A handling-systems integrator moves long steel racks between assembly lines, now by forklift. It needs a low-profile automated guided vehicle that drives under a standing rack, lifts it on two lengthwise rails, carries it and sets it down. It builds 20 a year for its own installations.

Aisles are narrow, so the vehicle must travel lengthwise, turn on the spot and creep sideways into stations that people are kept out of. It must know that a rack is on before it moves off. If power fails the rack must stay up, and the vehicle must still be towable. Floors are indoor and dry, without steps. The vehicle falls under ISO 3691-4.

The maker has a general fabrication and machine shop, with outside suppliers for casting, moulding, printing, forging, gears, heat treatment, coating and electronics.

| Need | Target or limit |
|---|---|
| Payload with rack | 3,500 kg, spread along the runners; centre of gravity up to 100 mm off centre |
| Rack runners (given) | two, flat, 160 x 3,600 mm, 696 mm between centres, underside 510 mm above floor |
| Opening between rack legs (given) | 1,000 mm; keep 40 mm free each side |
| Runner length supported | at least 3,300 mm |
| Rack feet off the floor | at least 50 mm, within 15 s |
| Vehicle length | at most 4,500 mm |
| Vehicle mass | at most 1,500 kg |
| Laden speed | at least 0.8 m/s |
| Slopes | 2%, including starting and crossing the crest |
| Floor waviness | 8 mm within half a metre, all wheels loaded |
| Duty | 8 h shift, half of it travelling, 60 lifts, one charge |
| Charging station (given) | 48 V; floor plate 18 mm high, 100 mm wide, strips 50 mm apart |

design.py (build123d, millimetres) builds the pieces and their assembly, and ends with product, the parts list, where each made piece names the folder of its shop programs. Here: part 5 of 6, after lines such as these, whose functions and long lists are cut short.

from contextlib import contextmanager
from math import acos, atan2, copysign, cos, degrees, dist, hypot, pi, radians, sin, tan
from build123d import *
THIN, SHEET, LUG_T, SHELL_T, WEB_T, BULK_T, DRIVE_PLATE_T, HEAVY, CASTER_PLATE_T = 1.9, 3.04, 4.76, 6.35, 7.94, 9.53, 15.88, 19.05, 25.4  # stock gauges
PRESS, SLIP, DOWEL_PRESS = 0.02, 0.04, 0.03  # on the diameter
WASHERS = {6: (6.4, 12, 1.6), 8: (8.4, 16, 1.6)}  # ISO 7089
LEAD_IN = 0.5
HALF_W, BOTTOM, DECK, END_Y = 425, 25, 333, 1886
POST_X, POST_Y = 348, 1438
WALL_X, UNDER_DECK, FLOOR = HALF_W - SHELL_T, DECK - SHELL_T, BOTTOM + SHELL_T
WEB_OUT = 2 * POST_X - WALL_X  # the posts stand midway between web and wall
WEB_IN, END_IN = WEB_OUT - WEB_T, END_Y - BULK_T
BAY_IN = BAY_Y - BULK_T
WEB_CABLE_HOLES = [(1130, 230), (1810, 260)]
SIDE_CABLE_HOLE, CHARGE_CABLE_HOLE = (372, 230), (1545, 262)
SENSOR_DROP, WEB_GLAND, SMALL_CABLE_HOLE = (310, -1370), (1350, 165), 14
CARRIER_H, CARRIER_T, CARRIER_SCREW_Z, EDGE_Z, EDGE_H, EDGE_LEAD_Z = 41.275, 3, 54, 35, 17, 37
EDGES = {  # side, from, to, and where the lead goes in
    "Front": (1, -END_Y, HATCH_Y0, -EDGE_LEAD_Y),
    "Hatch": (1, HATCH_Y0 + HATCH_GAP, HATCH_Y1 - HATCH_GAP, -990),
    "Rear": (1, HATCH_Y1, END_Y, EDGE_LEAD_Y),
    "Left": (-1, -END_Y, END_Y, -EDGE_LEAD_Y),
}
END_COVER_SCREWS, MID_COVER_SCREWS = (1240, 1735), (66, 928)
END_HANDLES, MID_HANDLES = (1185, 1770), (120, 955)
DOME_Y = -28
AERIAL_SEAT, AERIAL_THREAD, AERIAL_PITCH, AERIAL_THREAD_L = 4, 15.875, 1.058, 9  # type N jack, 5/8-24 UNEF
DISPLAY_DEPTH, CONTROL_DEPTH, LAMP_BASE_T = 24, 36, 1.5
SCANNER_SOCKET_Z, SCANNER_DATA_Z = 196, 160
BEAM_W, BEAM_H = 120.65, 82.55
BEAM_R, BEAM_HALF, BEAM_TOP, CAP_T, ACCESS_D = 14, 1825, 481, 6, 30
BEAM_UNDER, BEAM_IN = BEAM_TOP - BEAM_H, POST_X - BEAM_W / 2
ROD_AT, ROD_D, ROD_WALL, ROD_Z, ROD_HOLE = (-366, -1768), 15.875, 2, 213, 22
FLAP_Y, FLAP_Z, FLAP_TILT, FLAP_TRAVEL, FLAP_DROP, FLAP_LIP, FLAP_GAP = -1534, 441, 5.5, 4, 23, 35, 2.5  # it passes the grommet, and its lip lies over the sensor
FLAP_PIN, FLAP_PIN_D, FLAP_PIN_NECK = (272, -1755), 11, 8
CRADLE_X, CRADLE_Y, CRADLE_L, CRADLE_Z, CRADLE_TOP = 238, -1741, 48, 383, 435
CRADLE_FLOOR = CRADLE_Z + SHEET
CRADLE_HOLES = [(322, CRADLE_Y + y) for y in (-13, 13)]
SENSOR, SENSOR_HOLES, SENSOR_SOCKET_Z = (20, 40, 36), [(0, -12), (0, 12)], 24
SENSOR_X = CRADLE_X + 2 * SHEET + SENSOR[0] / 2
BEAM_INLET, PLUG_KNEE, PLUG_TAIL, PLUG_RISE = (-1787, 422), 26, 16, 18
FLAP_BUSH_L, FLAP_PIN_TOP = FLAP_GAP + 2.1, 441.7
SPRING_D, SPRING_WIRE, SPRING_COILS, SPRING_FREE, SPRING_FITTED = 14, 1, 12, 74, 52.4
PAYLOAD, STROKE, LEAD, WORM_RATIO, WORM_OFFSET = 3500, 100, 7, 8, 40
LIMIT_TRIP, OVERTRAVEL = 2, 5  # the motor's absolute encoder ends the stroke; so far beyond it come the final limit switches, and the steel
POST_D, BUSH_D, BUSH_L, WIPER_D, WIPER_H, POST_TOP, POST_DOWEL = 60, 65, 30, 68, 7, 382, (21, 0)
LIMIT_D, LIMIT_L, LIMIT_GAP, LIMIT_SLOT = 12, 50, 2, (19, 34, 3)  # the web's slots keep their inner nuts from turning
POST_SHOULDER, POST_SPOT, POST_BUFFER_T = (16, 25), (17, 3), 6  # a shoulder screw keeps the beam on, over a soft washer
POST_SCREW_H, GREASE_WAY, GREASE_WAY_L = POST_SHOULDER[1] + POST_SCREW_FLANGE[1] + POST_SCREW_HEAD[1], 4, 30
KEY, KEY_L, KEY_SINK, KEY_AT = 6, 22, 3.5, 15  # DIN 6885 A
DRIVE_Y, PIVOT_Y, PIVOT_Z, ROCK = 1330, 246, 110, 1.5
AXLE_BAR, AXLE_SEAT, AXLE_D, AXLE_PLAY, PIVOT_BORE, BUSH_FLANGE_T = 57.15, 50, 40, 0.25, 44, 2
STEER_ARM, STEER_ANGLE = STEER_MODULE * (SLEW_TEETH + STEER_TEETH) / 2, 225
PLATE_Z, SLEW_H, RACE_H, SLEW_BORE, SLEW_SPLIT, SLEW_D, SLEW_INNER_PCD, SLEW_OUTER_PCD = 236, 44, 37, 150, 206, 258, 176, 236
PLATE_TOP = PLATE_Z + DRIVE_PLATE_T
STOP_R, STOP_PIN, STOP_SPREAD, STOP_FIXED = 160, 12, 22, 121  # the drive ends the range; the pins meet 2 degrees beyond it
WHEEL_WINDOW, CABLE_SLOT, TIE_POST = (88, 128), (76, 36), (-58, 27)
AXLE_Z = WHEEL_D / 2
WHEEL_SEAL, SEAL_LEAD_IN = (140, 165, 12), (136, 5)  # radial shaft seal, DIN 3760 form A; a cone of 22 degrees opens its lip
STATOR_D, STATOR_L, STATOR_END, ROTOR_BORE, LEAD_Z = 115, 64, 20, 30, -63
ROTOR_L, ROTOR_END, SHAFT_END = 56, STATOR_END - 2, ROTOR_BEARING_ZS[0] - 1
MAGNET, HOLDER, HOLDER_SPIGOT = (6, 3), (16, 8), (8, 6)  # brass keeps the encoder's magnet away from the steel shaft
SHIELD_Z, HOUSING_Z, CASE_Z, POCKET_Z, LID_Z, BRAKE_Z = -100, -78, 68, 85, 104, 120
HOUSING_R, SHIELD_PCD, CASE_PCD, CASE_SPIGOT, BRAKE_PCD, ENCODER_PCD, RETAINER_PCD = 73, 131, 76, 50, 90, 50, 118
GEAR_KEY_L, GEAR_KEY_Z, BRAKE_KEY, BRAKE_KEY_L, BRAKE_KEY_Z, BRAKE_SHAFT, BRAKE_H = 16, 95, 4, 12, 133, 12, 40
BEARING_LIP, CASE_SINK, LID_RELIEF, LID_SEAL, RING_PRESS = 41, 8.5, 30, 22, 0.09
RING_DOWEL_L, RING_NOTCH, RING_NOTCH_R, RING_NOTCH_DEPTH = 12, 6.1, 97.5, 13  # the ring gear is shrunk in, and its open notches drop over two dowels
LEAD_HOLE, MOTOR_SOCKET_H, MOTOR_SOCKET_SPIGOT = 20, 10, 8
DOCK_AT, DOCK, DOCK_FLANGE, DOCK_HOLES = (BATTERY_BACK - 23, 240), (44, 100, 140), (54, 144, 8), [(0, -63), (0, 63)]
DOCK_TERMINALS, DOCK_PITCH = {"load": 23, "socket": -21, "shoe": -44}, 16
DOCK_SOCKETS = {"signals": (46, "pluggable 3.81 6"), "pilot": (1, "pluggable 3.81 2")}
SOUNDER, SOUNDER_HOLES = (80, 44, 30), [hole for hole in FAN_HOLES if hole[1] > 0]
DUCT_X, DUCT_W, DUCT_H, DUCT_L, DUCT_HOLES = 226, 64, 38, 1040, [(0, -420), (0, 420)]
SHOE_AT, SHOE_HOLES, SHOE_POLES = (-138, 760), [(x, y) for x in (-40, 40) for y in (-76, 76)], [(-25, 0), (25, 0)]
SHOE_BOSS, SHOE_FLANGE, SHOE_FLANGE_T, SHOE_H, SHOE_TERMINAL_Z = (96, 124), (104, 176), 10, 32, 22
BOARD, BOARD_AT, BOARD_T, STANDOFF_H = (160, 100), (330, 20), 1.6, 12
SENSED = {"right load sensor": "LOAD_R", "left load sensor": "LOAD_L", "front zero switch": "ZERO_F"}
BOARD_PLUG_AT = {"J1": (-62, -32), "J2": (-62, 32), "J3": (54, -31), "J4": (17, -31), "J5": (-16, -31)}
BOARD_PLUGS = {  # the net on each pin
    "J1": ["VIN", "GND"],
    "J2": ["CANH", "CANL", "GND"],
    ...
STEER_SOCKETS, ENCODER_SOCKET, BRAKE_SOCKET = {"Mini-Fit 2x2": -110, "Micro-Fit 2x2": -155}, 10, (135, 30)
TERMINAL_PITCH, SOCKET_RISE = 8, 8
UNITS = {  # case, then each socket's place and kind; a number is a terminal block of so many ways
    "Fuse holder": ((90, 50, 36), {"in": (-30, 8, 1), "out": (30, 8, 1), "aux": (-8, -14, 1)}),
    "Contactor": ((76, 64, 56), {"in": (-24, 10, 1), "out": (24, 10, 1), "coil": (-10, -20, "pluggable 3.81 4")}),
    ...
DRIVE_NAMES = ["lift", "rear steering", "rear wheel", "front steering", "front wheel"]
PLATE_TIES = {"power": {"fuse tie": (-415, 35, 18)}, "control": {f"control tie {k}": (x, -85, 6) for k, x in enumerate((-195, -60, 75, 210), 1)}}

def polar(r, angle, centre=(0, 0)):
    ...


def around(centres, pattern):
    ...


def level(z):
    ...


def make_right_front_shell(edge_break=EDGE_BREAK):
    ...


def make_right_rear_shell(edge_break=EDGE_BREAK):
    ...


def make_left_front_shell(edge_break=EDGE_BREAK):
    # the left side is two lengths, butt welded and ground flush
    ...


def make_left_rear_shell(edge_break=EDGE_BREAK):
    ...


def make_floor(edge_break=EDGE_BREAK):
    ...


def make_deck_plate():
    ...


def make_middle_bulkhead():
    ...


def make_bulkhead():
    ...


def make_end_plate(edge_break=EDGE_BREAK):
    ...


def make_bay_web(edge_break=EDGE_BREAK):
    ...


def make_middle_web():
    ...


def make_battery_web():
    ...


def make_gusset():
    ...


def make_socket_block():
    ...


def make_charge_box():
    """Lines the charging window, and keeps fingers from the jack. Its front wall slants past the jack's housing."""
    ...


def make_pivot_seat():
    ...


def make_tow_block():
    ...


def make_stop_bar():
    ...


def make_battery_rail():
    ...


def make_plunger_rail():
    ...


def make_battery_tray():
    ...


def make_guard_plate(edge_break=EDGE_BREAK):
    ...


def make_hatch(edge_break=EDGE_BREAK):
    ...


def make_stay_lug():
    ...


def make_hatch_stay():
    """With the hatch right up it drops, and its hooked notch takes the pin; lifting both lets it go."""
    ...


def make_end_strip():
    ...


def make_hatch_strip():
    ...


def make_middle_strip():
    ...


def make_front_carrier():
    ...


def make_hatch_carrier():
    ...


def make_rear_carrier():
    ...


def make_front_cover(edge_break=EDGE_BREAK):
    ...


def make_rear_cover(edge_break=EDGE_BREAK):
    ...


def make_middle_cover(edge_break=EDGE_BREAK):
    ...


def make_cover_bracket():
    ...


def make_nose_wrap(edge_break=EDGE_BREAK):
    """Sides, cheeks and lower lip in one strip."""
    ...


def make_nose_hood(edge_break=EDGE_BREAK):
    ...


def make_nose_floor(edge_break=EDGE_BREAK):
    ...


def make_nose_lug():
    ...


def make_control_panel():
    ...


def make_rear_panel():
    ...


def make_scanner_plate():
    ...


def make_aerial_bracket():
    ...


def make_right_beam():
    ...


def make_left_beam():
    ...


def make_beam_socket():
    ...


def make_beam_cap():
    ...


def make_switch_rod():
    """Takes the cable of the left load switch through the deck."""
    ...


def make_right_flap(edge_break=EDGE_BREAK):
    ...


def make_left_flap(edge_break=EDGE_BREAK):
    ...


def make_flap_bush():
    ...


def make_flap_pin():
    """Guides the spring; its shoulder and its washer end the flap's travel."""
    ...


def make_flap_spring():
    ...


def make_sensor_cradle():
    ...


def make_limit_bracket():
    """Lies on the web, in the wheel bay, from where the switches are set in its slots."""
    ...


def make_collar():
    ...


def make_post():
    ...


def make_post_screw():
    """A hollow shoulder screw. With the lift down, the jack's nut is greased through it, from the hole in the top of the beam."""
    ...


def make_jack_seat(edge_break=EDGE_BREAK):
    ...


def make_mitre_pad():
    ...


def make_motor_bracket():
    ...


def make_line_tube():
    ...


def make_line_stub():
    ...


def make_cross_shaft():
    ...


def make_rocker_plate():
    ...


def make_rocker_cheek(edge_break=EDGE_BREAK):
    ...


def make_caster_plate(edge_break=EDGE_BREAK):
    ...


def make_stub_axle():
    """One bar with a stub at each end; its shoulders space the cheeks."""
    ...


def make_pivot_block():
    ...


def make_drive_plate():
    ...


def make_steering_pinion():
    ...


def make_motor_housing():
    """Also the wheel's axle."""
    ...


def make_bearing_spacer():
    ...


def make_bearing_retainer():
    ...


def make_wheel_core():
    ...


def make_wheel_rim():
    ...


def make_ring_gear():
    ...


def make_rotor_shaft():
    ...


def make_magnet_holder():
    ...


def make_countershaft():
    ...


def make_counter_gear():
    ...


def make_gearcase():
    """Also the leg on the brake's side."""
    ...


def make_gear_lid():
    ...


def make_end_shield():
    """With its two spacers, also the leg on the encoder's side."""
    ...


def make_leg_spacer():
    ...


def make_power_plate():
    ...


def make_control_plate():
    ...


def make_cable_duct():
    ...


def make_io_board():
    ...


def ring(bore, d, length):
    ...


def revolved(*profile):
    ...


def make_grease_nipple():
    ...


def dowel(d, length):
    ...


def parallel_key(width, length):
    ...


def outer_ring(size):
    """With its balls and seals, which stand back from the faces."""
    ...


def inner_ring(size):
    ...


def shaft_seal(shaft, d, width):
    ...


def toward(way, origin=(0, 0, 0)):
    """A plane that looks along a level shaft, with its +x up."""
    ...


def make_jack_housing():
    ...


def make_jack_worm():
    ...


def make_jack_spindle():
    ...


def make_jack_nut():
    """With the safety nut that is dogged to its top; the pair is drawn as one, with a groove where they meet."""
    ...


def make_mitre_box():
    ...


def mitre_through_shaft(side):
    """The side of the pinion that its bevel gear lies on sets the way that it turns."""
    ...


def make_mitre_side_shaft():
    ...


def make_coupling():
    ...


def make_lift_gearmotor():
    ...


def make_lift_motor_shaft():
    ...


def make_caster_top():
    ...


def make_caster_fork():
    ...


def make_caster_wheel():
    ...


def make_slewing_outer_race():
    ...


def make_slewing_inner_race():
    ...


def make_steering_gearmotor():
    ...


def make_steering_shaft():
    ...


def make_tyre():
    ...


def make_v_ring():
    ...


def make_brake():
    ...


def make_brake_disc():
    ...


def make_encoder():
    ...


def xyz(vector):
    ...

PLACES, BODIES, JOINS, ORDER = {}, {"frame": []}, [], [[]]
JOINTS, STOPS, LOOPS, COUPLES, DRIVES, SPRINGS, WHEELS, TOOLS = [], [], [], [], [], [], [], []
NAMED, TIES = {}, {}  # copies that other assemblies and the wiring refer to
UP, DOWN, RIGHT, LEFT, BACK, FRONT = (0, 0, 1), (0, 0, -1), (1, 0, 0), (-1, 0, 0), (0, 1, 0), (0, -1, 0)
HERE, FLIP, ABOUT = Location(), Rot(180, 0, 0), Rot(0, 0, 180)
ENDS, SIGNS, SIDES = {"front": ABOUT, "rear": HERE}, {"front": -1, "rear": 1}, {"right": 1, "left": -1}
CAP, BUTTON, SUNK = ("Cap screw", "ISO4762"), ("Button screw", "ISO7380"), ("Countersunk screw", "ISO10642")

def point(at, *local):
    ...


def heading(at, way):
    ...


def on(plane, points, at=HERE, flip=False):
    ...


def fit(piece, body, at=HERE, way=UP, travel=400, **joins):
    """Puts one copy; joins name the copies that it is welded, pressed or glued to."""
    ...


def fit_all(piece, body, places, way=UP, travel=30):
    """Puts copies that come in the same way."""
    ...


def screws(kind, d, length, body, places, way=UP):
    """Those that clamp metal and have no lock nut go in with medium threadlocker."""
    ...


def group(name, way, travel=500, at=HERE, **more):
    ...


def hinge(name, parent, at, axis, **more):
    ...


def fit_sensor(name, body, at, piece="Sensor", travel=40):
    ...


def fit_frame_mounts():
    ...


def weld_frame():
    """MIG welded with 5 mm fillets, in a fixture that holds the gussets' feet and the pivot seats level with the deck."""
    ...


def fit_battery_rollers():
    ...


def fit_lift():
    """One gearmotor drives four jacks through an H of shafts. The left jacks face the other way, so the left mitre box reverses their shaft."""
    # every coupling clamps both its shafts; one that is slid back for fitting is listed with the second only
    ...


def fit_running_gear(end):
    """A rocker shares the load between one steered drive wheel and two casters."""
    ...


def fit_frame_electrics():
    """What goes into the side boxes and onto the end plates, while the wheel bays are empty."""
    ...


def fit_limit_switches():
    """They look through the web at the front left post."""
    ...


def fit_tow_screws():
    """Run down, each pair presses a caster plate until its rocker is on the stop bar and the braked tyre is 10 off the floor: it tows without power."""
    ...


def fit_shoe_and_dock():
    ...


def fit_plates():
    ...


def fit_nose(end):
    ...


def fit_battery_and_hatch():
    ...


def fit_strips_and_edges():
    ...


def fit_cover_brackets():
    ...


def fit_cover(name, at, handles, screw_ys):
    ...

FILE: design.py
def fit_beam(side):
    s, body = SIDES[side], f"{side} beam"
    posts, across = [(s * POST_X, y) for y in (-POST_Y, POST_Y)], lambda points: [(s * x, y) for x, y in points]
    pivot = toward((-s, 0, 0), (s * BEAM_IN, FLAP_Y, FLAP_Z)).location
    flap_body = hinge(f"{side} flap", body, point(pivot, 0, 0, FLAP_GAP), RIGHT, range=[0, FLAP_TRAVEL])
    with group(body, UP):
        tube = fit(f"{side.title()} beam", body)
        sockets = [fit("Beam socket", body, Pos(*post), DOWN, 60, weld=tube) for post in posts]
        if s < 0:
            rod = fit("Switch rod", body, Pos(*ROD_AT), DOWN, 60, weld=tube)
            NAMED["left gland"] = fit("Cable bush", body, Pos(*ROD_AT, ROD_Z), DOWN, 30, press=rod)
        else:
            NAMED["right gland"] = fit("Gland", body, Pos(*SENSOR_DROP, BEAM_UNDER) * FLIP, UP, 30)
        fit("Beam grommet", body, toward((s, 0, 0), (s * BEAM_IN, *BEAM_INLET)).location, DOWN, 30, snap=tube)
        for e in (-1, 1):
            fit("Beam cap", body, Plane((s * POST_X, e * BEAM_HALF, BEAM_TOP - BEAM_H / 2), RIGHT, (0, e, 0)).location, UP, 50, glue=tube)
        fit("Sensor cradle", body, Pos(0, CRADLE_Y, 0) * (HERE if s > 0 else ABOUT), DOWN, 80)
        screws(BUTTON, 5, 10, body, on(level(BEAM_UNDER - SHEET), across(CRADLE_HOLES), flip=True))
        sensor, pin_at = Pos(s * SENSOR_X, CRADLE_Y, CRADLE_FLOOR), Pos(s * FLAP_PIN[0], FLAP_PIN[1])
        fit_sensor(f"{side} load sensor", body, sensor, "Load sensor", 100)
        plug = sensor * Plane((0, -SENSOR[1] / 2, SENSOR_SOCKET_Z), (s * cos(radians(PLUG_RISE)), 0, sin(radians(PLUG_RISE))), FRONT).location
        NAMED[f"{side} plug"] = fit("Sensor plug", body, plug, UP, 20, press=NAMED[f"{side} load sensor"][0]), plug  # its ring nut screws on
        pin = fit("Flap pin", body, pin_at, UP, 100)
        screws(BUTTON, 4, 10, body, on(level(CRADLE_Z), across(around([(SENSOR_X, CRADLE_Y)], SENSOR_HOLES) + [FLAP_PIN]), flip=True))
        spring = fit("Flap spring", body, pin_at * Pos(0, 0, CRADLE_FLOOR), UP, 100)
        with group(flap_body, UP, 100):
            flap = fit(f"{side.title()} flap", flap_body, Pos(s * (BEAM_IN - FLAP_GAP), FLAP_Y, FLAP_Z) * Rot(-FLAP_TILT, 0, 0))
            fit("Flap bush", body, pivot, DOWN, 20)
        fit("Pivot washer", body, pivot * Pos(0, 0, FLAP_BUSH_L), UP, 40)
        screws(BUTTON, 6, 12, body, [pivot * Pos(0, 0, FLAP_BUSH_L + 2)])
        washer = fit("Pin washer", body, pin_at * Pos(0, 0, FLAP_PIN_TOP), UP, 60)
        screws(BUTTON, 4, 10, body, [pin_at * Pos(0, 0, FLAP_PIN_TOP + 1)])
    fit_all("Post washer", body, on(level(BEAM_UNDER), posts), UP, 100)
    fit_all("Post screw", body, on(level(POST_TOP - POST_SPOT[1]), posts), UP, 130)
    fit_all("Grease nipple", body, on(level(POST_TOP - POST_SPOT[1] + POST_SCREW_H), posts), UP, 80)
    post, collar = NAMED[f"front {side} post"]
    STOPS.extend([{"joint": f"{side} lift", "at": -OVERTRAVEL, "between": [sockets[0], collar]},
                  {"joint": f"{side} lift", "at": STROKE + OVERTRAVEL, "between": [post, collar]},
                  {"joint": flap_body, "at": 0, "between": [flap, washer]}, {"joint": flap_body, "at": FLAP_TRAVEL, "between": [flap, pin]}])
    SPRINGS.append({"copy": spring, "from": [body, point(pin_at, 0, 0, CRADLE_FLOOR)], "to": [flap_body, point(pin_at, 0, 0, CRADLE_FLOOR + SPRING_FITTED)]})
    TOOLS.append({"on": tube, "at": [s * POST_X, 0, BEAM_TOP], "payload_kg": PAYLOAD / 2})


def plan():
    with group("frame", UP):
        weld_frame()
    fit_frame_mounts()
    fit_frame_electrics()
    fit_battery_rollers()
    fit_lift()
    fit_limit_switches()
    fit_tow_screws()
    fit_shoe_and_dock()
    fit_cover_brackets()
    for end in ENDS:
        fit_running_gear(end)
    fit_plates()
    for end in ENDS:
        fit_nose(end)
    fit_battery_and_hatch()
    fit_strips_and_edges()
    fit_cover("middle", HERE, MID_HANDLES, MID_COVER_SCREWS)
    for end, at in ENDS.items():
        fit_cover(end, at, END_HANDLES, END_COVER_SCREWS)
    fit("Stub aerial", "frame", NAMED["front aerial"][1] * Pos(0, 0, AERIAL_SEAT), UP, 60)
    for side in SIDES:
        fit_beam(side)


# ---- Wiring
# +48V    battery and its isolator, 150 A > dock > fuse 70 A > contactor > fuse block > five servo drives (30 A for wheels and lift, 10 A for steering)
# +24V    battery > fuse 10 A > converter, 8 A > fuse block > computer, wireless client, IO board, drives' logic (3 A each), safety controller and brakes (5 A)
# +3V3    regulator of the IO board, 1 A; +5V for each encoder comes from its drive's logic, and stays on in a stop
# Wheel motor, steering motor and their encoders: their two drives, by "Front drive" and "Rear drive"
# Lift motor and its encoder: the lift drive, by "Lift motor" and "Lift encoder"
# All three brakes: two-pole outputs of the safety controller, their only source, by "Front drive", "Rear drive" and "Lift brake"
# Wheel speeds and steering angles: the safety controller listens to the four safety encoders, by "Safe feedback". From them it picks the scanners' fields,
#   and stops the vehicle above a field's speed, or above 0.05 m/s when it moves sideways, where the scanners don't see
# Stop buttons, reset button, scanners, safety edges, hatch switch and the lift's final limits: the safety controller, by "Front signals" and "Rear signals"
# A stop is of category 1: the drives brake into the battery, then the safety controller opens both STO channels, the contactor and the brakes' outputs;
#   it does so at once if the speed doesn't fall, and on a final limit, off which the lift is inched with the reset button held.
#   It re-arms only on the reset button, and only if the contactor's mirror contact has closed
# Guidance: both scanners send their ranges by Ethernet to the computer, which matches them to its map
# Key switch: OFF opens the battery's enable loop and all is dead; AUTO closes it; HAND also gives KEY, for the hand control. Towing needs no power
# Load and zero sensors, panel, lamps, sounder and fan: the IO board, by the two signal harnesses and those of the noses
# Charging socket and floor shoe, 40 A: the battery's two inputs. By CAN the computer switches them and reads charge, alarms and the socket's pilot
#   loop, which bars travel while a plug is in
HARNESSES = []
CUT_LENGTHS = {
    "Battery": [135, 135, 195, 305],
    "Fuse link": [135],
    "Contactor link": [160],
    "Converter feed": [105, 95],
    "Lift supply": [180],
    "Drive supply": [165, 275, 245, 245, 320, 220, 275, 200, 365],
    "Charging socket": [180, 190, 135, 135, 190, 1206, 215, 135, 140, 245],
    "Charging shoe": [115, 370, 150, 150, 140, 120],
    "24 V feed": [250, 395, 340, 110, 145],
    "Wireless supply": [150],
    "Control supply": [140, 140, 140, 160, 180, 185, 245, 215, 160, 250, 225],
    "Contactor coil": [290, 320],
    "Safe torque off": [295, 310],
    "Logic supply": [250, 320],
    "Logic to rear steering drive": [100],
    "Logic to rear wheel drive": [100],
    "Logic to front steering drive": [100],
    "Logic to front wheel drive": [100],
    "Safe feedback": [245, 305, 240, 310, 310, 290, 405, 320],
    "Drive bus": [315, 320],
    "Patch to wireless": [175],
    "Patch to safety": [160],
    "Patch to rear steering drive": [115],
    "Patch to rear wheel drive": [115],
    "Patch to front steering drive": [115],
    "Patch to front wheel drive": [115],
    "Dome aerial": [1255, 375],
    "Lift motor": [240],
    "Lift encoder": [260],
    "Lift brake": [180],
    "Front drive": [1941, 365, 455, 48, 115, 140, 100, 135, 190, 214, 355, 445, 390, 405, 245, 300],
    "Front winding": [32],
    "Front signals": [170, 1434, 150, 170, 315, 315, 360, 255, 145, 355, 160, 620, 250, 980, 390, 115, 365, 315, 280, 145, 135, 320, 230, 395, 135, 170, 170,
        230, 190, 140, 120, 310, 275, 135, 135, 190, 600, 290, 300, 95, 410, 130, 125, 265, 378, 545, 340, 210, 335],
    "Front nose": [48, 85, 125, 125, 115, 85, 125, 125, 115, 120, 160, 160, 125, 100, 175, 60],
    "Rear drive": [300, 365, 465, 48, 115, 140, 100, 135, 190, 214, 320, 430, 340, 260, 425, 370],
    "Rear winding": [32],
    "Rear signals": [280, 335, 345, 150, 170, 320, 300, 315, 240, 145, 285, 160, 395, 290, 255, 365, 345, 115, 415, 135, 365],
    "Rear nose": [48, 90, 125, 125, 115, 85, 125, 125, 115, 120],
}
HEAVY_WIRE, CHARGE_WIRE, MOTOR_WIRE, STEERING_WIRE, SUPPLY_WIRE, SIGNAL_WIRE = "25 mm2 flex", "10 mm2 flex", "6 mm2 flex", "1.5 mm2 flex", "0.5 mm2 flex", "AWG24"
ENCODER_CABLE, SENSOR_CABLE, PAIR_CABLE = ("4x0.25 screened robot cable", 5.3), ("3x0.25 robot cable", 4.3), ("2x0.14 cable", 3.8)
CAN_CABLE, DATA_CABLE, LOGIC_WIRE = ("3x0.25 screened cable", 4.6), ("Cat6 cable, M12 D-coded to RJ45", 5), "0.75 mm2 flex"
SENSOR_PINS = (1, 3, 4)  # IEC 60947-5-2
COLOURS = ["brown", "blue", "black", "white", "green", "yellow", "grey", "pink", "red", "violet"]
POWER_LANES, SIGNAL_LANES, CHARGE_LANE, DUCT_Z = {"front": -245, "rear": -226, "supply": -207}, {"front": 244, "rear": 222}, 204, FLOOR + 14


class Harness:
    def __init__(self, name, after="Left edge-1"):
        self.ends, self.holds, self.runs, self.wires, self.cables, self.lengths = {}, {}, [], [], [], iter(CUT_LENGTHS.get(name, ()))
        HARNESSES.append({"name": name, "after": after, "ends": self.ends, "holds": self.holds, "runs": self.runs, "wires": self.wires, "cables": self.cables})

    def end(self, key, host, by, where, out, row=None, **more):
        """host is a copy and the place that where, out and row count from."""
        copy, at = host
        self.ends[key] = {**({"on": copy} if copy else {}), "by": by, "at": point(at, *where), "out": heading(at, out),
            **({"row": heading(at, row)} if row else {}), **more}
        return key

    def socket(self, unit, name):
        kind, *host = NAMED[unit]
        (_, _, depth), sockets = UNITS[kind]
        x, y, by = sockets[name]
        words = {"by": "ferrule", "pitch": TERMINAL_PITCH} if isinstance(by, int) else {"by": by, "keyed": "coded and labelled"}
        return self.end(f"{unit} {name}", host, where=(x, y, depth + SOCKET_RISE), out=UP, row=RIGHT, **words)

    def board(self, reference):
        self.ends[reference] = {"board": "IO board-1", "ref": reference}
        return reference

    def sensor(self, name, **more):
        return self.end(name, NAMED[name], "M8 3", (0, -SENSOR[1] / 2, SENSOR_SOCKET_Z), FRONT, keyed="labelled", **more)

    def fork(self, key, at, along=BACK):
        self.holds[key] = {"at": xyz(at), "along": list(along)}
        return key

    def mouth(self, key):
        return self.ends[key].get("at") or point(NAMED["control plate"][1] * Pos(*BOARD_AT), *BOARD_PLUG_AT[key], 2 * STANDOFF_H)

    def run(self, *stops, **more):
        """Ends, holds and tie mounts in turn, with the points that the fitter leads it through."""
        via = []
        for stop in stops:
            if isinstance(stop, str) and stop in TIES:
                self.holds[stop] = TIES[stop]
            via += [xyz(stop)] if not isinstance(stop, str) else [stop] if stop == stops[-1] else [stop, next(self.lengths, 0)]
        self.runs.append({"via": via, **more})

    def descent(self, key, lane, toward_y):
        """From a socket on an electrical plate down into the duct under it."""
        x, y, z = self.mouth(key)
        s, t = copysign(1, x), copysign(1, toward_y - y)
        clear = s * min(abs(x) - 40, 150 - (z - 150) / 3)
        way = [(clear, 10, z - 32), *[(clear, 30, 140)] * (z > 200), (s * 175, 65, 92), (lane, 125, DUCT_Z + 20), (lane, 220, DUCT_Z)]
        return [(px, y + t * ahead, pz) for px, ahead, pz in way if ahead < max(100, abs(toward_y - y) - 45)]

    def drop(self, key, fork, **more):
        self.run(key, *self.descent(key, *self.holds[fork]["at"][:2]), fork, **more)
        return key

    def arch(self, a, b, height=35, **more):
        """From socket to socket on one plate."""
        p, q = Vector(self.mouth(a)), Vector(self.mouth(b))
        x = copysign(min(abs(p.X), abs(q.X)) - height, p.X)
        self.run(a, *[(x, *tuple(p + (q - p) * t)[1:]) for t in (0.25, 0.75)], b, **more)
        return a, b

    def reach(self, mount, key):
        """From a tie on the control plate up to a socket."""
        (x, y, z), (_, tie_y, tie_z) = self.mouth(key), TIES[mount]["at"]
        self.run(mount, (x - 20, (y + tie_y) / 2, tie_z), (x - 38, y, max(z - 28, tie_z)), key)
        return key

    def across(self, a, mount, b, **more):
        """From one plate to the other, over the floor."""
        y = TIES[mount]["at"][1]
        down, up = ([(x - copysign(55, x), (3 * at + y) / 4, z - 40), (copysign(80, x), y, FLOOR + 40)] for x, at, z in map(self.mouth, (a, b)))
        self.run(a, *down, mount, *up[::-1], b, **more)
        return a, b

    def wire(self, a, b, size, amps, nets, first=(1, 1)):
        """nets: each with its colour, on the pins that follow first."""
        self.wires += [[net, f"{a}.{first[0] + k}", f"{b}.{first[1] + k}", f"{size} {colour}", amps] for k, (net, colour) in enumerate(nets.items())]

    def cable(self, a, b, kind, nets=(), first=(1, 1), amps=0.1):
        pins = SENSOR_PINS if self.ends[b].get("by") in ("M5 3", "M8 3", "M12 4") else range(first[1], first[1] + len(nets))
        cores = [[net, str(first[0] + k), str(pins[k]), COLOURS[k % len(COLOURS)], amps] for k, net in enumerate(nets)]
        self.cables.append({"kind": kind[0], "d": kind[1], "from": a, "to": b, **({"cores": cores} if cores else {})})


def supply(plus):
    return {plus: "red", "GND": "black"}


def phases(motor):
    return {f"{motor}_{phase}": colour for phase, colour in zip("UVW", ("brown", "black", "grey"))}


def encoder_nets(motor):
    return [f"{motor}_5V", "GND", f"{motor}_A", f"{motor}_B"]


def brake_nets(motor):
    return {f"{motor}_BRAKE_P": "red", f"{motor}_BRAKE_M": "blue"}


def stop_nets(end):
    return [f"STOP_{end.upper()}_{contact}" for contact in (11, 12, 21, 22)]


RESET_NETS, KEY_NETS = ["RESET_23", "RESET_24"], ["ENABLE_A", "ENABLE_B"]
FRONT_NOSE_PINS = {net: pin for pin, net in enumerate(BOARD_PLUGS["J4"] + stop_nets("front") + RESET_NETS + KEY_NETS, 1)}


def dock(loom, name):
    y, by = DOCK_SOCKETS.get(name) or (DOCK_TERMINALS[name], "ferrule")
    return loom.end(f"dock {name}", NAMED["dock"], by, (0, y, DOCK_FLANGE[2] + SOCKET_RISE), UP, RIGHT, **({"pitch": DOCK_PITCH} if by == "ferrule" else {}))


def wire_power():
    loom = Harness("Battery")
    plug, plus, minus = dock(loom, "load"), loom.socket("main fuse", "in"), loom.socket("48 V block", "minus")
    loom.run(plug, "battery tie", "fuse tie", cover="braid")
    loom.run("fuse tie", (-190, 232, 252), (-158, 268, 264), plus)
    loom.run("fuse tie", (-185, 235, 218), (-135, 300, 200), (-145, 370, 178), minus)
    loom.wire(plug, plus, HEAVY_WIRE, 65, {"BATTERY": "red"})
    loom.wire(plug, minus, HEAVY_WIRE, 65, {"GND": "black"}, (2, 1))
    for name, a, b, size, amps, net in (
        ("Fuse link", ("main fuse", "out"), ("contactor", "in"), HEAVY_WIRE, 62, {"FUSED_48V": "red"}),
        ("Contactor link", ("contactor", "out"), ("48 V block", "plus"), HEAVY_WIRE, 62, {"+48V": "red"}),
    ):
        loom = Harness(name)
        loom.wire(*loom.arch(loom.socket(*a), loom.socket(*b)), size, amps, net)
    loom = Harness("Converter feed")
    inlet = loom.socket("converter", "in")
    for pin, (unit, net) in enumerate((("main fuse", {"AUX_48V": "red"}), ("48 V block", {"GND": "black"})), 1):
        loom.wire(*loom.arch(loom.socket(unit, "aux"), inlet, 22), STEERING_WIRE, 4, net, (1, pin))
    loom = Harness("Lift supply")
    loom.wire(*loom.arch(loom.socket("48 V block", 4), loom.socket("lift drive", "dc"), 60), MOTOR_WIRE, 27, supply("LIFT_48V"))
    loom = Harness("Drive supply")
    near, far = (loom.fork(key, (POWER_LANES["supply"], y, DUCT_Z)) for key, y in (("near", 535), ("far", 700)))
    loom.run(near, far, **{"in": NAMED["rear left duct"]})
    for way, drive in enumerate(DRIVE_NAMES[1:]):
        ends = loom.drop(loom.socket("48 V block", way), near), loom.drop(loom.socket(f"{drive} drive", "dc"), far if "front" in drive else near)
        loom.wire(*ends, *((MOTOR_WIRE, 24) if "wheel" in drive else (STEERING_WIRE, 5)), supply(f"DRIVE{way + 1}_48V"))
    loom = Harness("Charging socket")
    plug, inlet = dock(loom, "socket"), loom.end("socket", NAMED["charge socket"], "lead", (340, -15, 160), LEFT, UP, pitch=7)
    y, z = CHARGE_CABLE_HOLE
    loom.run(plug, (-215, -40, 210), (-160, -65, 178), "dock tie 1", cover="braid")
    loom.run(pilot := dock(loom, "pilot"), (-210, -35, 233), (-160, -65, 192), "dock tie 1", cover="twisted")
    loom.run("dock tie 1", "dock tie 2", "dock tie 3", (230, -50, 185), "socket tie", cover="braid")
    loom.run("socket tie", (225, 115, 130), (CHARGE_LANE, 220, DUCT_Z), (CHARGE_LANE, DUCT_L, DUCT_Z), (200, 1090, 75), "arch tie", cover="braid",
        **{"in": NAMED["rear right duct"]})
    loom.run("arch tie", (205, 1110, 235), "charge tie 1", "charge tie 2", "charge tie 3", (245, y - 30, z), (WEB_OUT, y, z), (305, y + 10, 215), inlet,
        cover="braid")
    loom.wire(inlet, plug, CHARGE_WIRE, 40, supply("SOCKET_48V"))
    loom.wire(inlet, pilot, SUPPLY_WIRE, 0.02, {"PILOT_A": "white", "PILOT_B": "brown"}, (3, 1))
    loom.ends[pilot]["fitted_in_place"] = True
    loom = Harness("Charging shoe", NAMED["dock"][0])
    plug = dock(loom, "shoe")
    loom.run(plug, "shoe tie 1", (-200, 115, 150), (-115, 190, 70), "shoe tie 2", "shoe tie 3", "shoe tie 4", cover="braid")
    for pin, ((x, _), (net, colour)) in enumerate(zip(SHOE_POLES, supply("SHOE_48V").items()), 1):
        loom.run("shoe tie 4", loom.end(f"contact {pin}", NAMED["shoe"], "ferrule", (x, -SHOE_BOSS[1] / 2, SHOE_TERMINAL_Z), FRONT))
        loom.wire(f"contact {pin}", plug, CHARGE_WIRE, 40, {net: colour}, (1, pin))


def wire_control():
    loom = Harness("24 V feed")
    source, fork = loom.socket("converter", "out"), loom.fork("fork", (120, 860, 110), UP)
    loom.run(source, (-150, 200, 115), (-140, 260, 50), "feed tie 1", (-130, 560, 75), (-60, 640, 45), "feed tie 2", (100, 680, 45), (120, 820, 55), fork,
        cover="sleeve")
    for pin, (name, (net, colour)) in enumerate(zip(("plus", "minus"), supply("RAIL_24V").items()), 1):
        loom.run(fork, loom.socket("24 V block", name))
        loom.wire(source, f"24 V block {name}", STEERING_WIRE, 7.5, {net: colour}, (pin, 1))
    loom = Harness("Wireless supply")
    loom.wire(*loom.arch(loom.socket("24 V block", 1), loom.socket("wireless", "dc"), 28, cover="twisted"), SUPPLY_WIRE, 0.3, supply("WIRELESS_24V"))
    loom, ties = Harness("Control supply"), list(PLATE_TIES["control"])
    loom.run(*ties, cover="ties")
    for way, tie, load, net in ((4, 0, loom.socket("computer", "dc"), "COMPUTER_24V"), (3, 1, loom.socket("safety", "dc"), "SAFETY_24V"),
        (2, 3, loom.board("J1"), "VIN")):
        loom.wire(loom.reach(ties[0], loom.socket("24 V block", way)), loom.reach(ties[tie], load),
            *((LOGIC_WIRE, 3.7) if net == "SAFETY_24V" else (SUPPLY_WIRE, 1)), supply(net))
    loom.cable(loom.reach(ties[2], loom.socket("computer", "can")), loom.reach(ties[3], loom.board("J2")), CAN_CABLE, BOARD_PLUGS["J2"])
    loom = Harness("Contactor coil")
    loom.wire(*loom.across(loom.socket("safety", "coil"), "coil tie", loom.socket("contactor", "coil"), cover="twisted"), SUPPLY_WIRE, 0.5,
        {**supply("COIL"), "MIRROR_21": "yellow", "MIRROR_22": "yellow"})
    patch, drives, channels = ("Cat6 patch cable", 4), [f"{name} drive" for name in DRIVE_NAMES], {"STO1": "yellow", "STO2": "orange"}
    loom = Harness("Safe torque off")
    loom.wire(*loom.across(loom.socket("safety", "sto"), "sto tie", loom.socket(drives[0], "logic in"), cover="twisted"), SUPPLY_WIRE, 0.1,
        {"GND": "black", **channels}, (2, 2))
    loom = Harness("Logic supply")
    loom.wire(*loom.across(loom.socket("24 V block", 0), "logic tie", loom.socket(drives[-1], "logic out"), cover="twisted"), LOGIC_WIRE, 1.3, supply("LOGIC_24V"))
    for one, other in zip(drives, drives[1:]):
        loom = Harness(f"Logic to {other}")
        ends = loom.arch(loom.socket(one, "logic out"), loom.socket(other, "logic in"), 38, cover="twisted")
        loom.wire(*ends, LOGIC_WIRE, 1.1, supply("LOGIC_24V"))
        loom.wire(*ends, SUPPLY_WIRE, 0.1, channels, (3, 3))
    loom = Harness("Safe feedback")
    for axis in DRIVE_NAMES[1:]:
        ends = loom.across(loom.socket(f"{axis} drive", "feedback"), "feedback tie", loom.socket("safety", axis))
        loom.cable(*ends, ENCODER_CABLE, encoder_nets(axis.upper().replace(" ", "_")))
    loom = Harness("Drive bus")
    loom.cable(*loom.across(loom.socket("safety", "bus out"), "bus tie", loom.socket(drives[0], "bus in")), patch)
    for a, b in [(("computer", "wlan"), ("wireless", "lan")), (("computer", "bus"), ("safety", "bus in")),
        *(((one, "bus out"), (other, "bus in")) for one, other in zip(drives, drives[1:]))]:
        loom = Harness(f"Patch to {b[0]}")
        loom.cable(*loom.arch(loom.socket(*a), loom.socket(*b), 52), patch)
    loom = Harness("Dome aerial")
    ends = loom.socket("wireless", "dome"), loom.end("aerial", NAMED["dome"], "SMA", (0, 0, -12), DOWN)
    loom.run(ends[0], *loom.descent(ends[0], 234, 0)[:-1], (234, 700, DUCT_Z + 14), (234, 140, DUCT_Z + 15), (250, 100, 95), (260, 105, 150), "dome tie",
        **{"in": NAMED["rear right duct"]})
    loom.run("dome tie", (220, 90, 305), (60, -10, 280), (5, DOME_Y, 295), ends[1])
    loom.cable(*ends, ("coax", 2.8))
    for name, x, z in (("motor", -8, 8), ("encoder", 19, 7)):
        loom = Harness(f"Lift {name}")
        ends = loom.socket("lift drive", name), loom.end("motor", NAMED["lift motor"], "lead", (55 + z, 38, -250 - x), BACK, UP,
            pitch=5 if name == "motor" else 2.5)
        loom.run(*ends)
        if name == "encoder":
            loom.cable(*ends, ENCODER_CABLE, encoder_nets("LIFT"))
        else:
            loom.wire(*ends, MOTOR_WIRE, 29, phases("LIFT"))
    loom = Harness("Lift brake")
    ends = loom.socket("safety", "lift brake"), loom.end("motor", NAMED["lift motor"], "lead", (62, -38, -250), FRONT, UP, pitch=2.5)
    loom.run(*ends, cover="twisted")
    loom.wire(*ends, SUPPLY_WIRE, 0.6, brake_nets("LIFT"))

def wire_running_gear(end):
    """The bundle rises through the slewing ring and lies in a loop on the rocker."""
    loom, at, e = Harness(f"{end.title()} drive"), ENDS[end] * Pos(0, DRIVE_Y, 0), SIGNS[end]
    via = lambda *points: [point(at, *p) for p in points]
    plug = lambda key, host, *place, **more: loom.end(key, (NAMED[f"{end} {host}"], at), *place, after=f"@{end} drive unit", **more)
    lane, (x, y) = POWER_LANES[end], polar(STEER_ARM, STEER_ANGLE)
    duct, web, rocker, shield = loom.fork("duct", (lane, 830 + 130 * e, DUCT_Z)), f"{end} power tie", f"{end} rocker tie", f"{end} shield tie"
    loom.holds["post"] = {"tie": NAMED[f"{end} tie post"], "at": point(at, TIE_POST[0], TIE_POST[1] - 12, PLATE_TOP + 14), "along": list(UP)}
    loom.run(duct, (lane, e * 1040, DUCT_Z), (lane, e * 1110, DUCT_Z + 12), web, cover="braid", **({"in": NAMED["front left duct"]} if e < 0 else {}))
    loom.run(web, *via((-e * 240, -65, 250), (-e * 200, 10, 320)), rocker, cover="braid")
    loom.run(rocker, *via((-e * 135, 185, 328), (-e * 70, 210, 330), (e * 5, 165, 334), (e * 15 - 25, 80, 334)), "post", cover="braid")
    loom.run("post", plug("winding", "motor socket", "Powerpole 3", (LEAD_Z, 0, AXLE_Z + HOUSING_R + MOTOR_SOCKET_H), UP, BACK, mm2=6))
    loom.run("post", *via((-68, 0, 234), (-95, -10, 216)), shield)
    loom.run("post", *via((-68, 10, 234), (-97, 6, 212)), plug("wheel encoder", "encoder", "Micro-Fit 2x2",
        (SHIELD_Z - ENCODER_SOCKET, 0, AXLE_Z + 20), UP, BACK))
    loom.run(shield, *via((-113, -35, 140)), plug("steering motor", "steering motor", "Mini-Fit 2x2", (x, y + 30, PLATE_Z + STEER_SOCKETS["Mini-Fit 2x2"]),
        BACK, RIGHT))
    loom.run(shield, *via((-122, -38, 120)), plug("steering encoder", "steering motor", "Micro-Fit 2x2", (x, y + 30, PLATE_Z + STEER_SOCKETS["Micro-Fit 2x2"]),
        BACK, RIGHT))
    loom.run("post", *via((-53, -4, 236), (-58, -45, 224), (-48, -92, 226)), f"{end} brake tie", *via((80, -112, 226), (129, -90, 208)),
             plug("brake", "brake", "Micro-Fit 2x1", (BRAKE_Z + BRAKE_SOCKET[1], *polar(51, BRAKE_SOCKET[0], (0, AXLE_Z))), (0, *polar(1, BRAKE_SOCKET[0])),
                 RIGHT), cover="twisted")
    wheel, steer = f"{end.upper()}_WHEEL", f"{end.upper()}_STEERING"
    source = lambda drive, name: loom.drop(loom.socket(f"{end} {drive} drive", name), duct)
    loom.wire(source("wheel", "motor"), "winding", MOTOR_WIRE, 24, phases(wheel))
    output, feed = loom.socket("safety", f"{end} brake"), f"{end} brake feed tie"
    (_, output_y, output_z), feed_y = loom.mouth(output), TIES[feed]["at"][1]
    loom.run(output, (110, output_y + 20, output_z - 20), (70, feed_y - 20, FLOOR + 40), feed, (-80, feed_y, 72), (-180, feed_y + e * 20, 85),
        (lane, feed_y + e * 80, DUCT_Z + 15), duct, cover="twisted")
    loom.wire(output, "brake", SUPPLY_WIRE, 0.8, brake_nets(wheel))
    loom.cable(source("wheel", "encoder"), "wheel encoder", ENCODER_CABLE, encoder_nets(wheel))
    loom.wire(source("steering", "motor"), "steering motor", STEERING_WIRE, 6, phases(steer))
    loom.cable(source("steering", "encoder"), "steering encoder", ENCODER_CABLE, encoder_nets(steer))
    loom = Harness(f"{end.title()} winding", NAMED[f"{end} motor socket"])
    ends = (loom.end("stator", (NAMED[f"{end} stator"], at), "lead", (STATOR_END - STATOR_L, 0, AXLE_Z + 44), LEFT, BACK, pitch=5),
            loom.end("socket", (NAMED[f"{end} motor socket"], at), "solder", (LEAD_Z, 0, AXLE_Z + HOUSING_R - MOTOR_SOCKET_SPIGOT), DOWN, BACK, pitch=5.5))
    loom.run(*ends)
    loom.wire(*ends, MOTOR_WIRE, 24, phases(wheel))


def nose_plug(loom, end, way, mate):
    return loom.end("nose", (None, HERE), {"front": "Micro-Fit 2x12", "rear": "Micro-Fit 2x4"}[end], (0, SIGNS[end] * (END_IN - 45), 285), (0, way, 0), RIGHT,
        mates=f"{end.title()} {mate}.nose")


def nose_nets(end):
    return BOARD_PLUGS["J4"] if end == "front" else BOARD_PLUGS["J5"][:4]


def wire_nose(end):
    loom, e = Harness(f"{end.title()} nose", NAMED[f"{end} nose fitted"]), SIGNS[end]
    plug, middle, nets = nose_plug(loom, end, e, "signals"), loom.fork("window", (0, e * END_Y, 285)), nose_nets(end)
    loom.run(plug, middle, cover="tape")
    for s in (1, -1):
        lamp = loom.end(f"lamp {s}", NAMED[f"{end} lamp {-e * s}"], "Micro-Fit 2x1", (0, 0, -LAMP_BASE_T), DOWN, RIGHT)
        loom.run(middle, (s * 22, e * 1908, 305), f"{end} hood tie {s}", cover="tape")
        loom.run(f"{end} hood tie {s}", f"{end} hood tie {2 * s}", f"{end} hood tie {3 * s}", (s * 345, e * 1915, 290), lamp)
        loom.wire(plug, lamp, SIGNAL_WIRE, 0.05, {"+24V": "red", nets[2 + s]: "orange"}, (2 + s, 1))

    def contacts(name):
        key = loom.end(name, NAMED[name], "ferrule", (0, 0, -CONTROL_DEPTH), DOWN, RIGHT, pitch=4)
        loom.run(f"{end} hood tie {1 if loom.mouth(key)[0] > 0 else -1}", point(NAMED[name][1], 0, 16, -CONTROL_DEPTH - 24), key)
        return key

    loom.wire(plug, contacts(f"{end} stop"), SIGNAL_WIRE, 0.02, dict.fromkeys(stop_nets(end), "yellow"), (len(nets) + 1, 1))
    if end == "front":
        loom.wire(plug, contacts("Ready lamp"), SIGNAL_WIRE, 0.02, {"+24V": "red", "READY": "green"}, (nets.index("READY"), 1))
        feed = plug, nets.index("KEY")
        for name, signals in (("Key switch", ["KEY"]), ("Reset button", ["RESET"]), ("Start button", ["START"]), ("Lift switch", ["RAISE", "LOWER"])):
            loom.wire(feed[0], contacts(name), SIGNAL_WIRE, 0.01, {"+24V": "red"}, (feed[1], 1))
            loom.wire(plug, name, SIGNAL_WIRE, 0.01, dict.fromkeys(signals, "blue"), (nets.index(signals[0]) + 1, 2))
            feed = name, 1
        for name, loop in (("Reset button", RESET_NETS), ("Key switch", KEY_NETS)):  # their second contacts
            loom.wire(plug, name, SIGNAL_WIRE, 0.02, dict.fromkeys(loop, "violet"), (FRONT_NOSE_PINS[loop[0]], 3))
        display = loom.end("display", NAMED["display"], "Micro-Fit 2x2", (0, 0, -DISPLAY_DEPTH), DOWN, RIGHT)
        loom.run(middle, display)
        loom.wire(plug, display, SIGNAL_WIRE, 0.1, dict(zip(nets[-4:], ("red", "black", "white", "brown"))), (len(nets) - 3, 1))


def wire_signals(end):
    loom, e = Harness(f"{end.title()} signals"), SIGNS[end]
    lane, at, (y1, z1) = SIGNAL_LANES[end], ENDS[end] * Pos(0, DRIVE_Y, 0), WEB_CABLE_HOLES[0]
    forks = {"front": (("safety", 240), ("board", 70)), "rear": (("board", 420), ("safety", 700), ("aerial", 1035))}[end]
    loom.run(*[loom.fork(key, (lane, y, DUCT_Z)) for key, y in forks], **{"in": NAMED["rear right duct"]})
    first, *between, last = (f"{end} web tie {k}" for k in range(1, 4))
    right, left = (f"{end} plate tie {s}" for s in (1, -1))
    loom.run(forks[-1][0], (lane, e * 1075, DUCT_Z), (240, e * 1150, 95), (250, e * 1200, 185), first, cover="braid",
        **({"in": NAMED["front right duct"]} if e < 0 else {}))
    loom.run(first, *between, last, (212, e * 1720, 220), (208, e * 1800, 224), right, cover="braid")
    plug, stop = nose_plug(loom, end, -e, "nose"), loom.drop(loom.socket("safety", f"{end} stop"), "safety")
    panel = loom.drop(loom.board("J4" if e < 0 else "J5"), "board", cover="braid")
    loom.run(right, (90, e * 1835, 255), (50, e * 1770, 283), plug, cover="tape")
    loom.cable(panel, plug, ("16x0.25 cable", 8.3) if end == "front" else ("4x0.25 cable", 4.7), nose_nets(end))
    loom.cable(stop, plug, ("6x0.25 cable", 5.6) if e < 0 else ("4x0.25 cable", 4.7), stop_nets(end) + RESET_NETS * (e < 0), (1, len(nose_nets(end)) + 1))
    scanner = loom.end("scanner", NAMED[f"{end} scanner"], "M12 8", (0, -END_IN, SCANNER_SOCKET_Z), BACK, exit=list(RIGHT))
    loom.run(right, scanner)
    signals = [f"SCAN_{end.upper()}_{name}" for name in ("24V", "0V", "OSSD1", "OSSD2", "FIELD1", "FIELD2", "WARN", "SCREEN")]
    loom.cable(loom.drop(loom.socket("safety", f"{end} scanner"), "safety"), scanner, ("8x0.25 screened cable", 6.8), signals, amps=0.25)
    ranges = loom.end("ranges", NAMED[f"{end} scanner"], "M12 4", (0, -END_IN, SCANNER_DATA_Z), BACK, exit=list(RIGHT))
    loom.run(right, ranges)
    loom.cable(loom.drop(loom.socket("computer", f"{end} scan"), "safety" if e < 0 else "aerial"), ranges, DATA_CABLE)
    mast = loom.end("mast", NAMED[f"{end} aerial"], "SMA", (0, 0, -12), DOWN)
    loom.run(*([last, (212, -1710, 238), (211, -1780, 250)] if end == "front" else [right, left, (-215, 1840, 225), (-195, 1790, 235)]), mast)
    loom.cable(loom.drop(loom.socket("wireless", end), "safety" if e < 0 else "aerial"), mast, ("coax", 2.8))
    loom.run(right, *([(70, -1830, 245), (-40, -1700, 278)] if end == "front" else [(75, 1820, 245), (60, 1700, 278)]), f"{end} zero tie",
        loom.sensor(f"{end} zero switch", after=NAMED[f"{end} zero switch"][0]))

    def edge(name, start, socket, pin, *way):
        s, _, _, y = EDGES[name]
        key = loom.end(f"{name} edge", (f"{name} edge-1", HERE), "M5 3", (s * (HALF_W + CARRIER_T), y, EDGE_LEAD_Z), (-s, 0, 0))
        loom.run(start, *way, f"{name} edge tie", (s * (HALF_W - 16), y, 115), (s * (HALF_W - 42), y, EDGE_LEAD_Z + 26), key)
        loom.cable(socket, key, PAIR_CABLE, [f"EDGE_{name.upper()}_{k}" for k in "AB"], (pin, 1))
        loom.ends[socket]["fitted_in_place"] = True

    inward = [(232, e * (y1 + 55), z1 - 5), (240, e * (y1 + 8), z1), (WEB_OUT, e * y1, z1)]
    if end == "rear":
        edge("Rear", first, stop, 5, *inward, (385, y1, z1 - 15))
        fan = loom.end("fan", NAMED["fan"], "lead", (45, -60, 12), FRONT)
        loom.run("aerial", (200, 950, 85), (120, 960, 90), (55, 1035, 125), fan)
        loom.cable(panel, fan, PAIR_CABLE, ["+24V", "FAN"], (5, 1), 0.2)
        loom.cable(panel, "rear zero switch", SENSOR_CABLE, BOARD_PLUGS["J5"][-3:], (7, 1))
        return
    edges, sensors, (y2, z2) = loom.drop(loom.socket("safety", "edges"), "safety"), loom.drop(loom.board("J3"), "board", cover="ties"), WEB_CABLE_HOLES[1]
    loom.run(first, *inward, loom.fork("side box", (320, -y1, z1), RIGHT))
    edge("Front", "side box", edges, 1, (385, -y1, z1 - 15))
    edge("Left", first, edges, 3, (215, -1150, 170), "bulkhead tie 1", "bulkhead tie -1", (-200, -1115, 205), (-WEB_OUT, -y1, z1), (-385, -y1, z1 - 15))
    sounder = loom.end("sounder", NAMED["sounder"], "lead", (25, SOUNDER_HOLES[0][1] - SOUNDER[1] / 2, SOUNDER[2] / 2), FRONT)
    loom.run("bulkhead tie 1", (60, -1088, 165), sounder)
    loom.cable(sensors, sounder, PAIR_CABLE, BOARD_PLUGS["J3"][-2:], (BOARD_PLUGS["J3"].index("SOUNDER"), 1))
    loom.run("side box", (365, -1110, z1), (SIDE_CABLE_HOLE[0], -BAY_IN, z1), (SIDE_CABLE_HOLE[0], -1046, z1 + 22), "hinge tie")
    edge("Hatch", "hinge tie", edges, 5, (368, -1030, 314), (372, -950, 312), (395, -915, 302), "hatch tie", (412, -1005, 270))
    switch = loom.end("hatch switch", NAMED["hatch switch"], "lead", (0, 18, 6.5), BACK)
    loom.run("hinge tie", switch)
    loom.cable(stop, switch, PAIR_CABLE, ["HATCH_A", "HATCH_B"], (7, 1))
    loom.run("safety", (246, 160, 62), (254, 90, 110), "link tie 4", (255, 40, 295), (225, -60, 305), "link tie 3", "link tie 2", "link tie 1", (-165, -65, 300),
        (-208, -22, 280), battery := dock(loom, "signals"))
    loom.cable(loom.drop(loom.socket("computer", "battery"), "safety"), battery, CAN_CABLE, ["BATTERY_CANH", "BATTERY_CANL", "GND"])
    loom.cable(plug, battery, PAIR_CABLE, KEY_NETS, (FRONT_NOSE_PINS[KEY_NETS[0]], 4))
    loom.run(right, left)
    loom.run(left, (-205, -1810, 222), (-212, -1715, 215), "limit tie 1", "limit tie 2", cover="ties")
    limits = loom.drop(loom.socket("safety", "limits"), "safety")
    for name, net, pin in (("lower limit", "LIFT_LOW", 1), ("upper limit", "LIFT_HIGH", 4)):  # each is fed from a pulsed test output
        loom.run("limit tie 2", loom.end(name, NAMED[name], "M8 3", (0, 0, LIMIT_L), UP, exit=list(FRONT), keyed="labelled"))
        loom.cable(limits, name, SENSOR_CABLE, [f"{net}_TEST", "GND", net], (pin, 1))
    y3, z3 = WEB_GLAND
    ways = {  # up to the beam, and inside it
        "right": (["front web tie 2", (235, -1470, 205), (190, -1430, z3), (200, -y3 - 12, z3), "web gland", (340, -y3, z3 - 10), (385, -y3 - 5, z3 + 40),
            (325, -y3 - 15, 280)],
                  [(325, -1420, 445), (320, -1520, 412), (335, -1680, 412), (335, -1765, 424)]),
        "left": ([left, (-215, -1830, 250), (-WEB_OUT, -y2, z2), (-335, -1825, 285), (-385, -1858, 302), "stroke tie", (-385, -1818, 170)], [(-335, -1798, 440)]),
    }
    for side, (below, inside) in ways.items():  # each cable hangs from its beam in a loop that takes up the stroke
        s, (copy, seat) = SIDES[side], NAMED[f"{side} plug"]
        x, y = SENSOR_DROP if s > 0 else ROD_AT
        key = loom.end(f"{side} load sensor", (NAMED[f"{side} load sensor"][0], seat), "M12 4", (PLUG_TAIL, 0, PLUG_KNEE), RIGHT, drawn=copy,
            fitted_in_place=True, after=f"@{side} beam")
        loom.holds[side] = {"by": NAMED[f"{side} gland"], "at": [x, y, BEAM_UNDER - 12 if s > 0 else ROD_Z + 6], "along": list(UP), "after": f"@{side} beam"}
        loom.run(*below, side, (x, y, BEAM_UNDER + 25), *inside, (s * (BEAM_IN + 12), *BEAM_INLET), key)
    for name, net in SENSED.items():
        loom.cable(sensors, name, SENSOR_CABLE, ["+24V", "GND", net], (BOARD_PLUGS["J3"].index(net) - 1, 1))


def wiring():
    wire_power()
    wire_control()
    for end in ENDS:
        wire_running_gear(end)
        wire_signals(end)
        wire_nose(end)


def copies(piece, shape):
    return [at * shape for at in PLACES[piece]]


if __name__ == "__main__":
    plan()
    wiring()
    assembly = Compound(children=[
        *copies("Right front shell", make_right_front_shell()),  # Right front shell
        *copies("Right rear shell", make_right_rear_shell()),  # Right rear shell
        *copies("Left front shell", make_left_front_shell()),  # Left front shell
        *copies("Left rear shell", make_left_rear_shell()),  # Left rear shell
        *copies("Floor", make_floor()),  # Floor
        *copies("Deck plate", make_deck_plate()),  # Deck plate
        *copies("Bulkhead", make_bulkhead()),  # Bulkhead
        *copies("Middle bulkhead", make_middle_bulkhead()),  # Middle bulkhead
        *copies("End plate", make_end_plate()),  # End plate
        *copies("Bay web", make_bay_web()),  # Bay web
        *copies("Middle web", make_middle_web()),  # Middle web
        *copies("Battery web", make_battery_web()),  # Battery web
        *copies("Gusset", make_gusset()),  # Gusset
        *copies("Socket block", make_socket_block()),  # Socket block
        *copies("Charge box", make_charge_box()),  # Charge box
        *copies("Pivot seat", make_pivot_seat()),  # Pivot seat
        *copies("Tow block", make_tow_block()),  # Tow block
        *copies("Stop bar", make_stop_bar()),  # Stop bar
        *copies("Battery rail", make_battery_rail()),  # Battery rail
        *copies("Plunger rail", make_plunger_rail()),  # Plunger rail
        *copies("Battery tray", make_battery_tray()),  # Battery tray
        *copies("Guard plate", make_guard_plate()),  # Guard plate
        *copies("Hatch", make_hatch()),  # Hatch
        *copies("Stay lug", make_stay_lug()),  # Stay lug
        *copies("Hatch stay", make_hatch_stay()),  # Hatch stay
        *copies("End strip", make_end_strip()),  # End strip
        *copies("Hatch strip", make_hatch_strip()),  # Hatch strip
        *copies("Middle strip", make_middle_strip()),  # Middle strip
        *copies("Front carrier", make_front_carrier()),  # Front carrier
        *copies("Hatch carrier", make_hatch_carrier()),  # Hatch carrier
        *copies("Rear carrier", make_rear_carrier()),  # Rear carrier
        *copies("Front cover", make_front_cover()),  # Front cover
        *copies("Rear cover", make_rear_cover()),  # Rear cover
        *copies("Middle cover", make_middle_cover()),  # Middle cover
        *copies("Cover bracket", make_cover_bracket()),  # Cover bracket
        *copies("Nose wrap", make_nose_wrap()),  # Nose wrap
        *copies("Nose hood", make_nose_hood()),  # Nose hood
        *copies("Nose floor", make_nose_floor()),  # Nose floor
        *copies("Nose lug", make_nose_lug()),  # Nose lug
        *copies("Control panel", make_control_panel()),  # Control panel
        *copies("Rear panel", make_rear_panel()),  # Rear panel
        *copies("Scanner plate", make_scanner_plate()),  # Scanner plate
        *copies("Aerial bracket", make_aerial_bracket()),  # Aerial bracket
        *copies("Right beam", make_right_beam()),  # Right beam
        *copies("Left beam", make_left_beam()),  # Left beam
        *copies("Beam socket", make_beam_socket()),  # Beam socket
        *copies("Beam cap", make_beam_cap()),  # Beam cap
        *copies("Switch rod", make_switch_rod()),  # Switch rod
        *copies("Right flap", make_right_flap()),  # Right flap
        *copies("Left flap", make_left_flap()),  # Left flap
        *copies("Flap bush", make_flap_bush()),  # Flap bush
        *copies("Flap pin", make_flap_pin()),  # Flap pin
        *copies("Flap spring", make_flap_spring()),  # Flap spring
        *copies("Sensor cradle", make_sensor_cradle()),  # Sensor cradle
        *copies("Limit bracket", make_limit_bracket()),  # Limit bracket
        *copies("Collar", make_collar()),  # Collar
        *copies("Post", make_post()),  # Post
        *copies("Post screw", make_post_screw()),  # Post screw
        *copies("Jack seat", make_jack_seat()),  # Jack seat
        *copies("Mitre pad", make_mitre_pad()),  # Mitre pad
        *copies("Motor bracket", make_motor_bracket()),  # Motor bracket
        *copies("Line tube", make_line_tube()),  # Line tube
        *copies("Line stub", make_line_stub()),  # Line stub
        *copies("Cross shaft", make_cross_shaft()),  # Cross shaft
        *copies("Rocker plate", make_rocker_plate()),  # Rocker plate
        *copies("Rocker cheek", make_rocker_cheek()),  # Rocker cheek
        *copies("Caster plate", make_caster_plate()),  # Caster plate
        *copies("Stub axle", make_stub_axle()),  # Stub axle
        *copies("Pivot block", make_pivot_block()),  # Pivot block
        *copies("Drive plate", make_drive_plate()),  # Drive plate
        *copies("Steering pinion", make_steering_pinion()),  # Steering pinion
        *copies("Motor housing", make_motor_housing()),  # Motor housing
        *copies("Bearing spacer", make_bearing_spacer()),  # Bearing spacer
        *copies("Bearing retainer", make_bearing_retainer()),  # Bearing retainer
        *copies("Wheel core", make_wheel_core()),  # Wheel core
        *copies("Wheel rim", make_wheel_rim()),  # Wheel rim
        *copies("Ring gear", make_ring_gear()),  # Ring gear
        *copies("Rotor shaft", make_rotor_shaft()),  # Rotor shaft
        *copies("Magnet holder", make_magnet_holder()),  # Magnet holder
        *copies("Countershaft", make_countershaft()),  # Countershaft
        *copies("Counter gear", make_counter_gear()),  # Counter gear
        *copies("Gearcase", make_gearcase()),  # Gearcase
        *copies("Gear lid", make_gear_lid()),  # Gear lid
        *copies("End shield", make_end_shield()),  # End shield
        *copies("Leg spacer", make_leg_spacer()),  # Leg spacer
        *copies("Power plate", make_power_plate()),  # Power plate
        *copies("Control plate", make_control_plate()),  # Control plate
        *copies("Cable duct", make_cable_duct()),  # Cable duct
        *copies("IO board", make_io_board()),  # IO board
        *copies("Jack housing", make_jack_housing()),  # Jack housing
        *copies("Jack worm", make_jack_worm()),  # Jack worm
        *copies("Jack spindle", make_jack_spindle()),  # Jack spindle
        *copies("Jack nut", make_jack_nut()),  # Jack nut
        *copies("Mitre box", make_mitre_box()),  # Mitre box
        *copies("Mitre through shaft", mitre_through_shaft(-1)),  # Mitre through shaft
        *copies("Mitre side shaft", make_mitre_side_shaft()),  # Mitre side shaft
        *copies("Reversed mitre box", make_mitre_box()),  # Reversed mitre box
        *copies("Reversed mitre through shaft", mitre_through_shaft(1)),  # Reversed mitre through shaft
        *copies("Reversed mitre side shaft", make_mitre_side_shaft()),  # Reversed mitre side shaft
        *copies("Coupling", make_coupling()),  # Coupling
        *copies("Lift gearmotor", make_lift_gearmotor()),  # Lift gearmotor
        *copies("Lift motor shaft", make_lift_motor_shaft()),  # Lift motor shaft
        *copies("Post bush", ring(POST_D, BUSH_D, BUSH_L)),  # Post bush
        *copies("Wiper", revolved((POST_D + 3, 0), (WIPER_D, 0), (WIPER_D, 4), (POST_D, WIPER_H - 0.5), (POST_D, 4))),  # Wiper
        *copies("Key 6x22", parallel_key(KEY, KEY_L)),  # Key 6x22
        *copies("Key 6x16", parallel_key(KEY, GEAR_KEY_L)),  # Key 6x16
        *copies("Key 4x12", parallel_key(BRAKE_KEY, BRAKE_KEY_L)),  # Key 4x12
        *copies("Pivot bush", revolved((AXLE_D, 0), (52, 0), (52, BUSH_FLANGE_T), (PIVOT_BORE, BUSH_FLANGE_T), (PIVOT_BORE, 35, LEAD_IN), (AXLE_D, 35))),  # Pivot bush
        *copies("Caster top", make_caster_top()),  # Caster top
        *copies("Caster fork", make_caster_fork()),  # Caster fork
        *copies("Caster wheel", make_caster_wheel()),  # Caster wheel
        *copies("Slewing outer race", make_slewing_outer_race()),  # Slewing outer race
        *copies("Slewing inner race", make_slewing_inner_race()),  # Slewing inner race
        *copies("Steering gearmotor", make_steering_gearmotor()),  # Steering gearmotor
        *copies("Steering shaft", make_steering_shaft()),  # Steering shaft
        *copies("Shaft washer", ring(6.4, 25, 2)),  # Shaft washer
        *copies("Tyre", make_tyre()),  # Tyre
        *copies("Stator", ring(74, STATOR_D - SLIP, STATOR_L)),  # Stator
        *copies("Rotor", ring(ROTOR_BORE, 73, ROTOR_L)),  # Rotor
        *copies("Brake", make_brake()),  # Brake
        *copies("Brake disc", make_brake_disc()),  # Brake disc
        *copies("Encoder", make_encoder()),  # Encoder
        *copies("Encoder magnet", ring(0, *MAGNET)),  # Encoder magnet
        *copies("Inner ring 61826", inner_ring("61826")),  # Inner ring 61826
        *copies("Outer ring 61826", outer_ring("61826")),  # Outer ring 61826
        *copies("Inner ring 6204", inner_ring("6204")),  # Inner ring 6204
        *copies("Outer ring 6204", outer_ring("6204")),  # Outer ring 6204
        *copies("Inner ring NJ204", inner_ring("NJ204")),  # Inner ring NJ204
        *copies("Outer ring NJ204", outer_ring("NJ204")),  # Outer ring NJ204
        *copies("Inner ring NJ202", inner_ring("NJ202")),  # Inner ring NJ202
        *copies("Outer ring NJ202", outer_ring("NJ202")),  # Outer ring NJ202
        *copies("Grease nipple", make_grease_nipple()),  # Grease nipple
        *copies("Wheel seal", shaft_seal(*WHEEL_SEAL)),  # Wheel seal
        *copies("Motor seal", shaft_seal(20, 30, 7)),  # Motor seal
        *copies("Brake seal", shaft_seal(BRAKE_SHAFT, LID_SEAL, 7)),  # Brake seal
        *copies("V ring", make_v_ring()),  # V ring
        *copies("Dowel 6x20", dowel(6, 20)),  # Dowel 6x20
        *copies("Dowel 8x20", dowel(8, 20)),  # Dowel 8x20
        *copies("Ring dowel", dowel(6, RING_DOWEL_L)),  # Ring dowel
        *copies("Stop pin", dowel(STOP_PIN, 45)),  # Stop pin
        *copies("Tie post", dowel(8, 40)),  # Tie post
        *copies("Washer M6", ring(*WASHERS[6])),  # Washer M6
        *copies("Washer M8", ring(*WASHERS[8])),  # Washer M8
        *copies("Pin washer", ring(4.3, 12, 1)),  # Pin washer
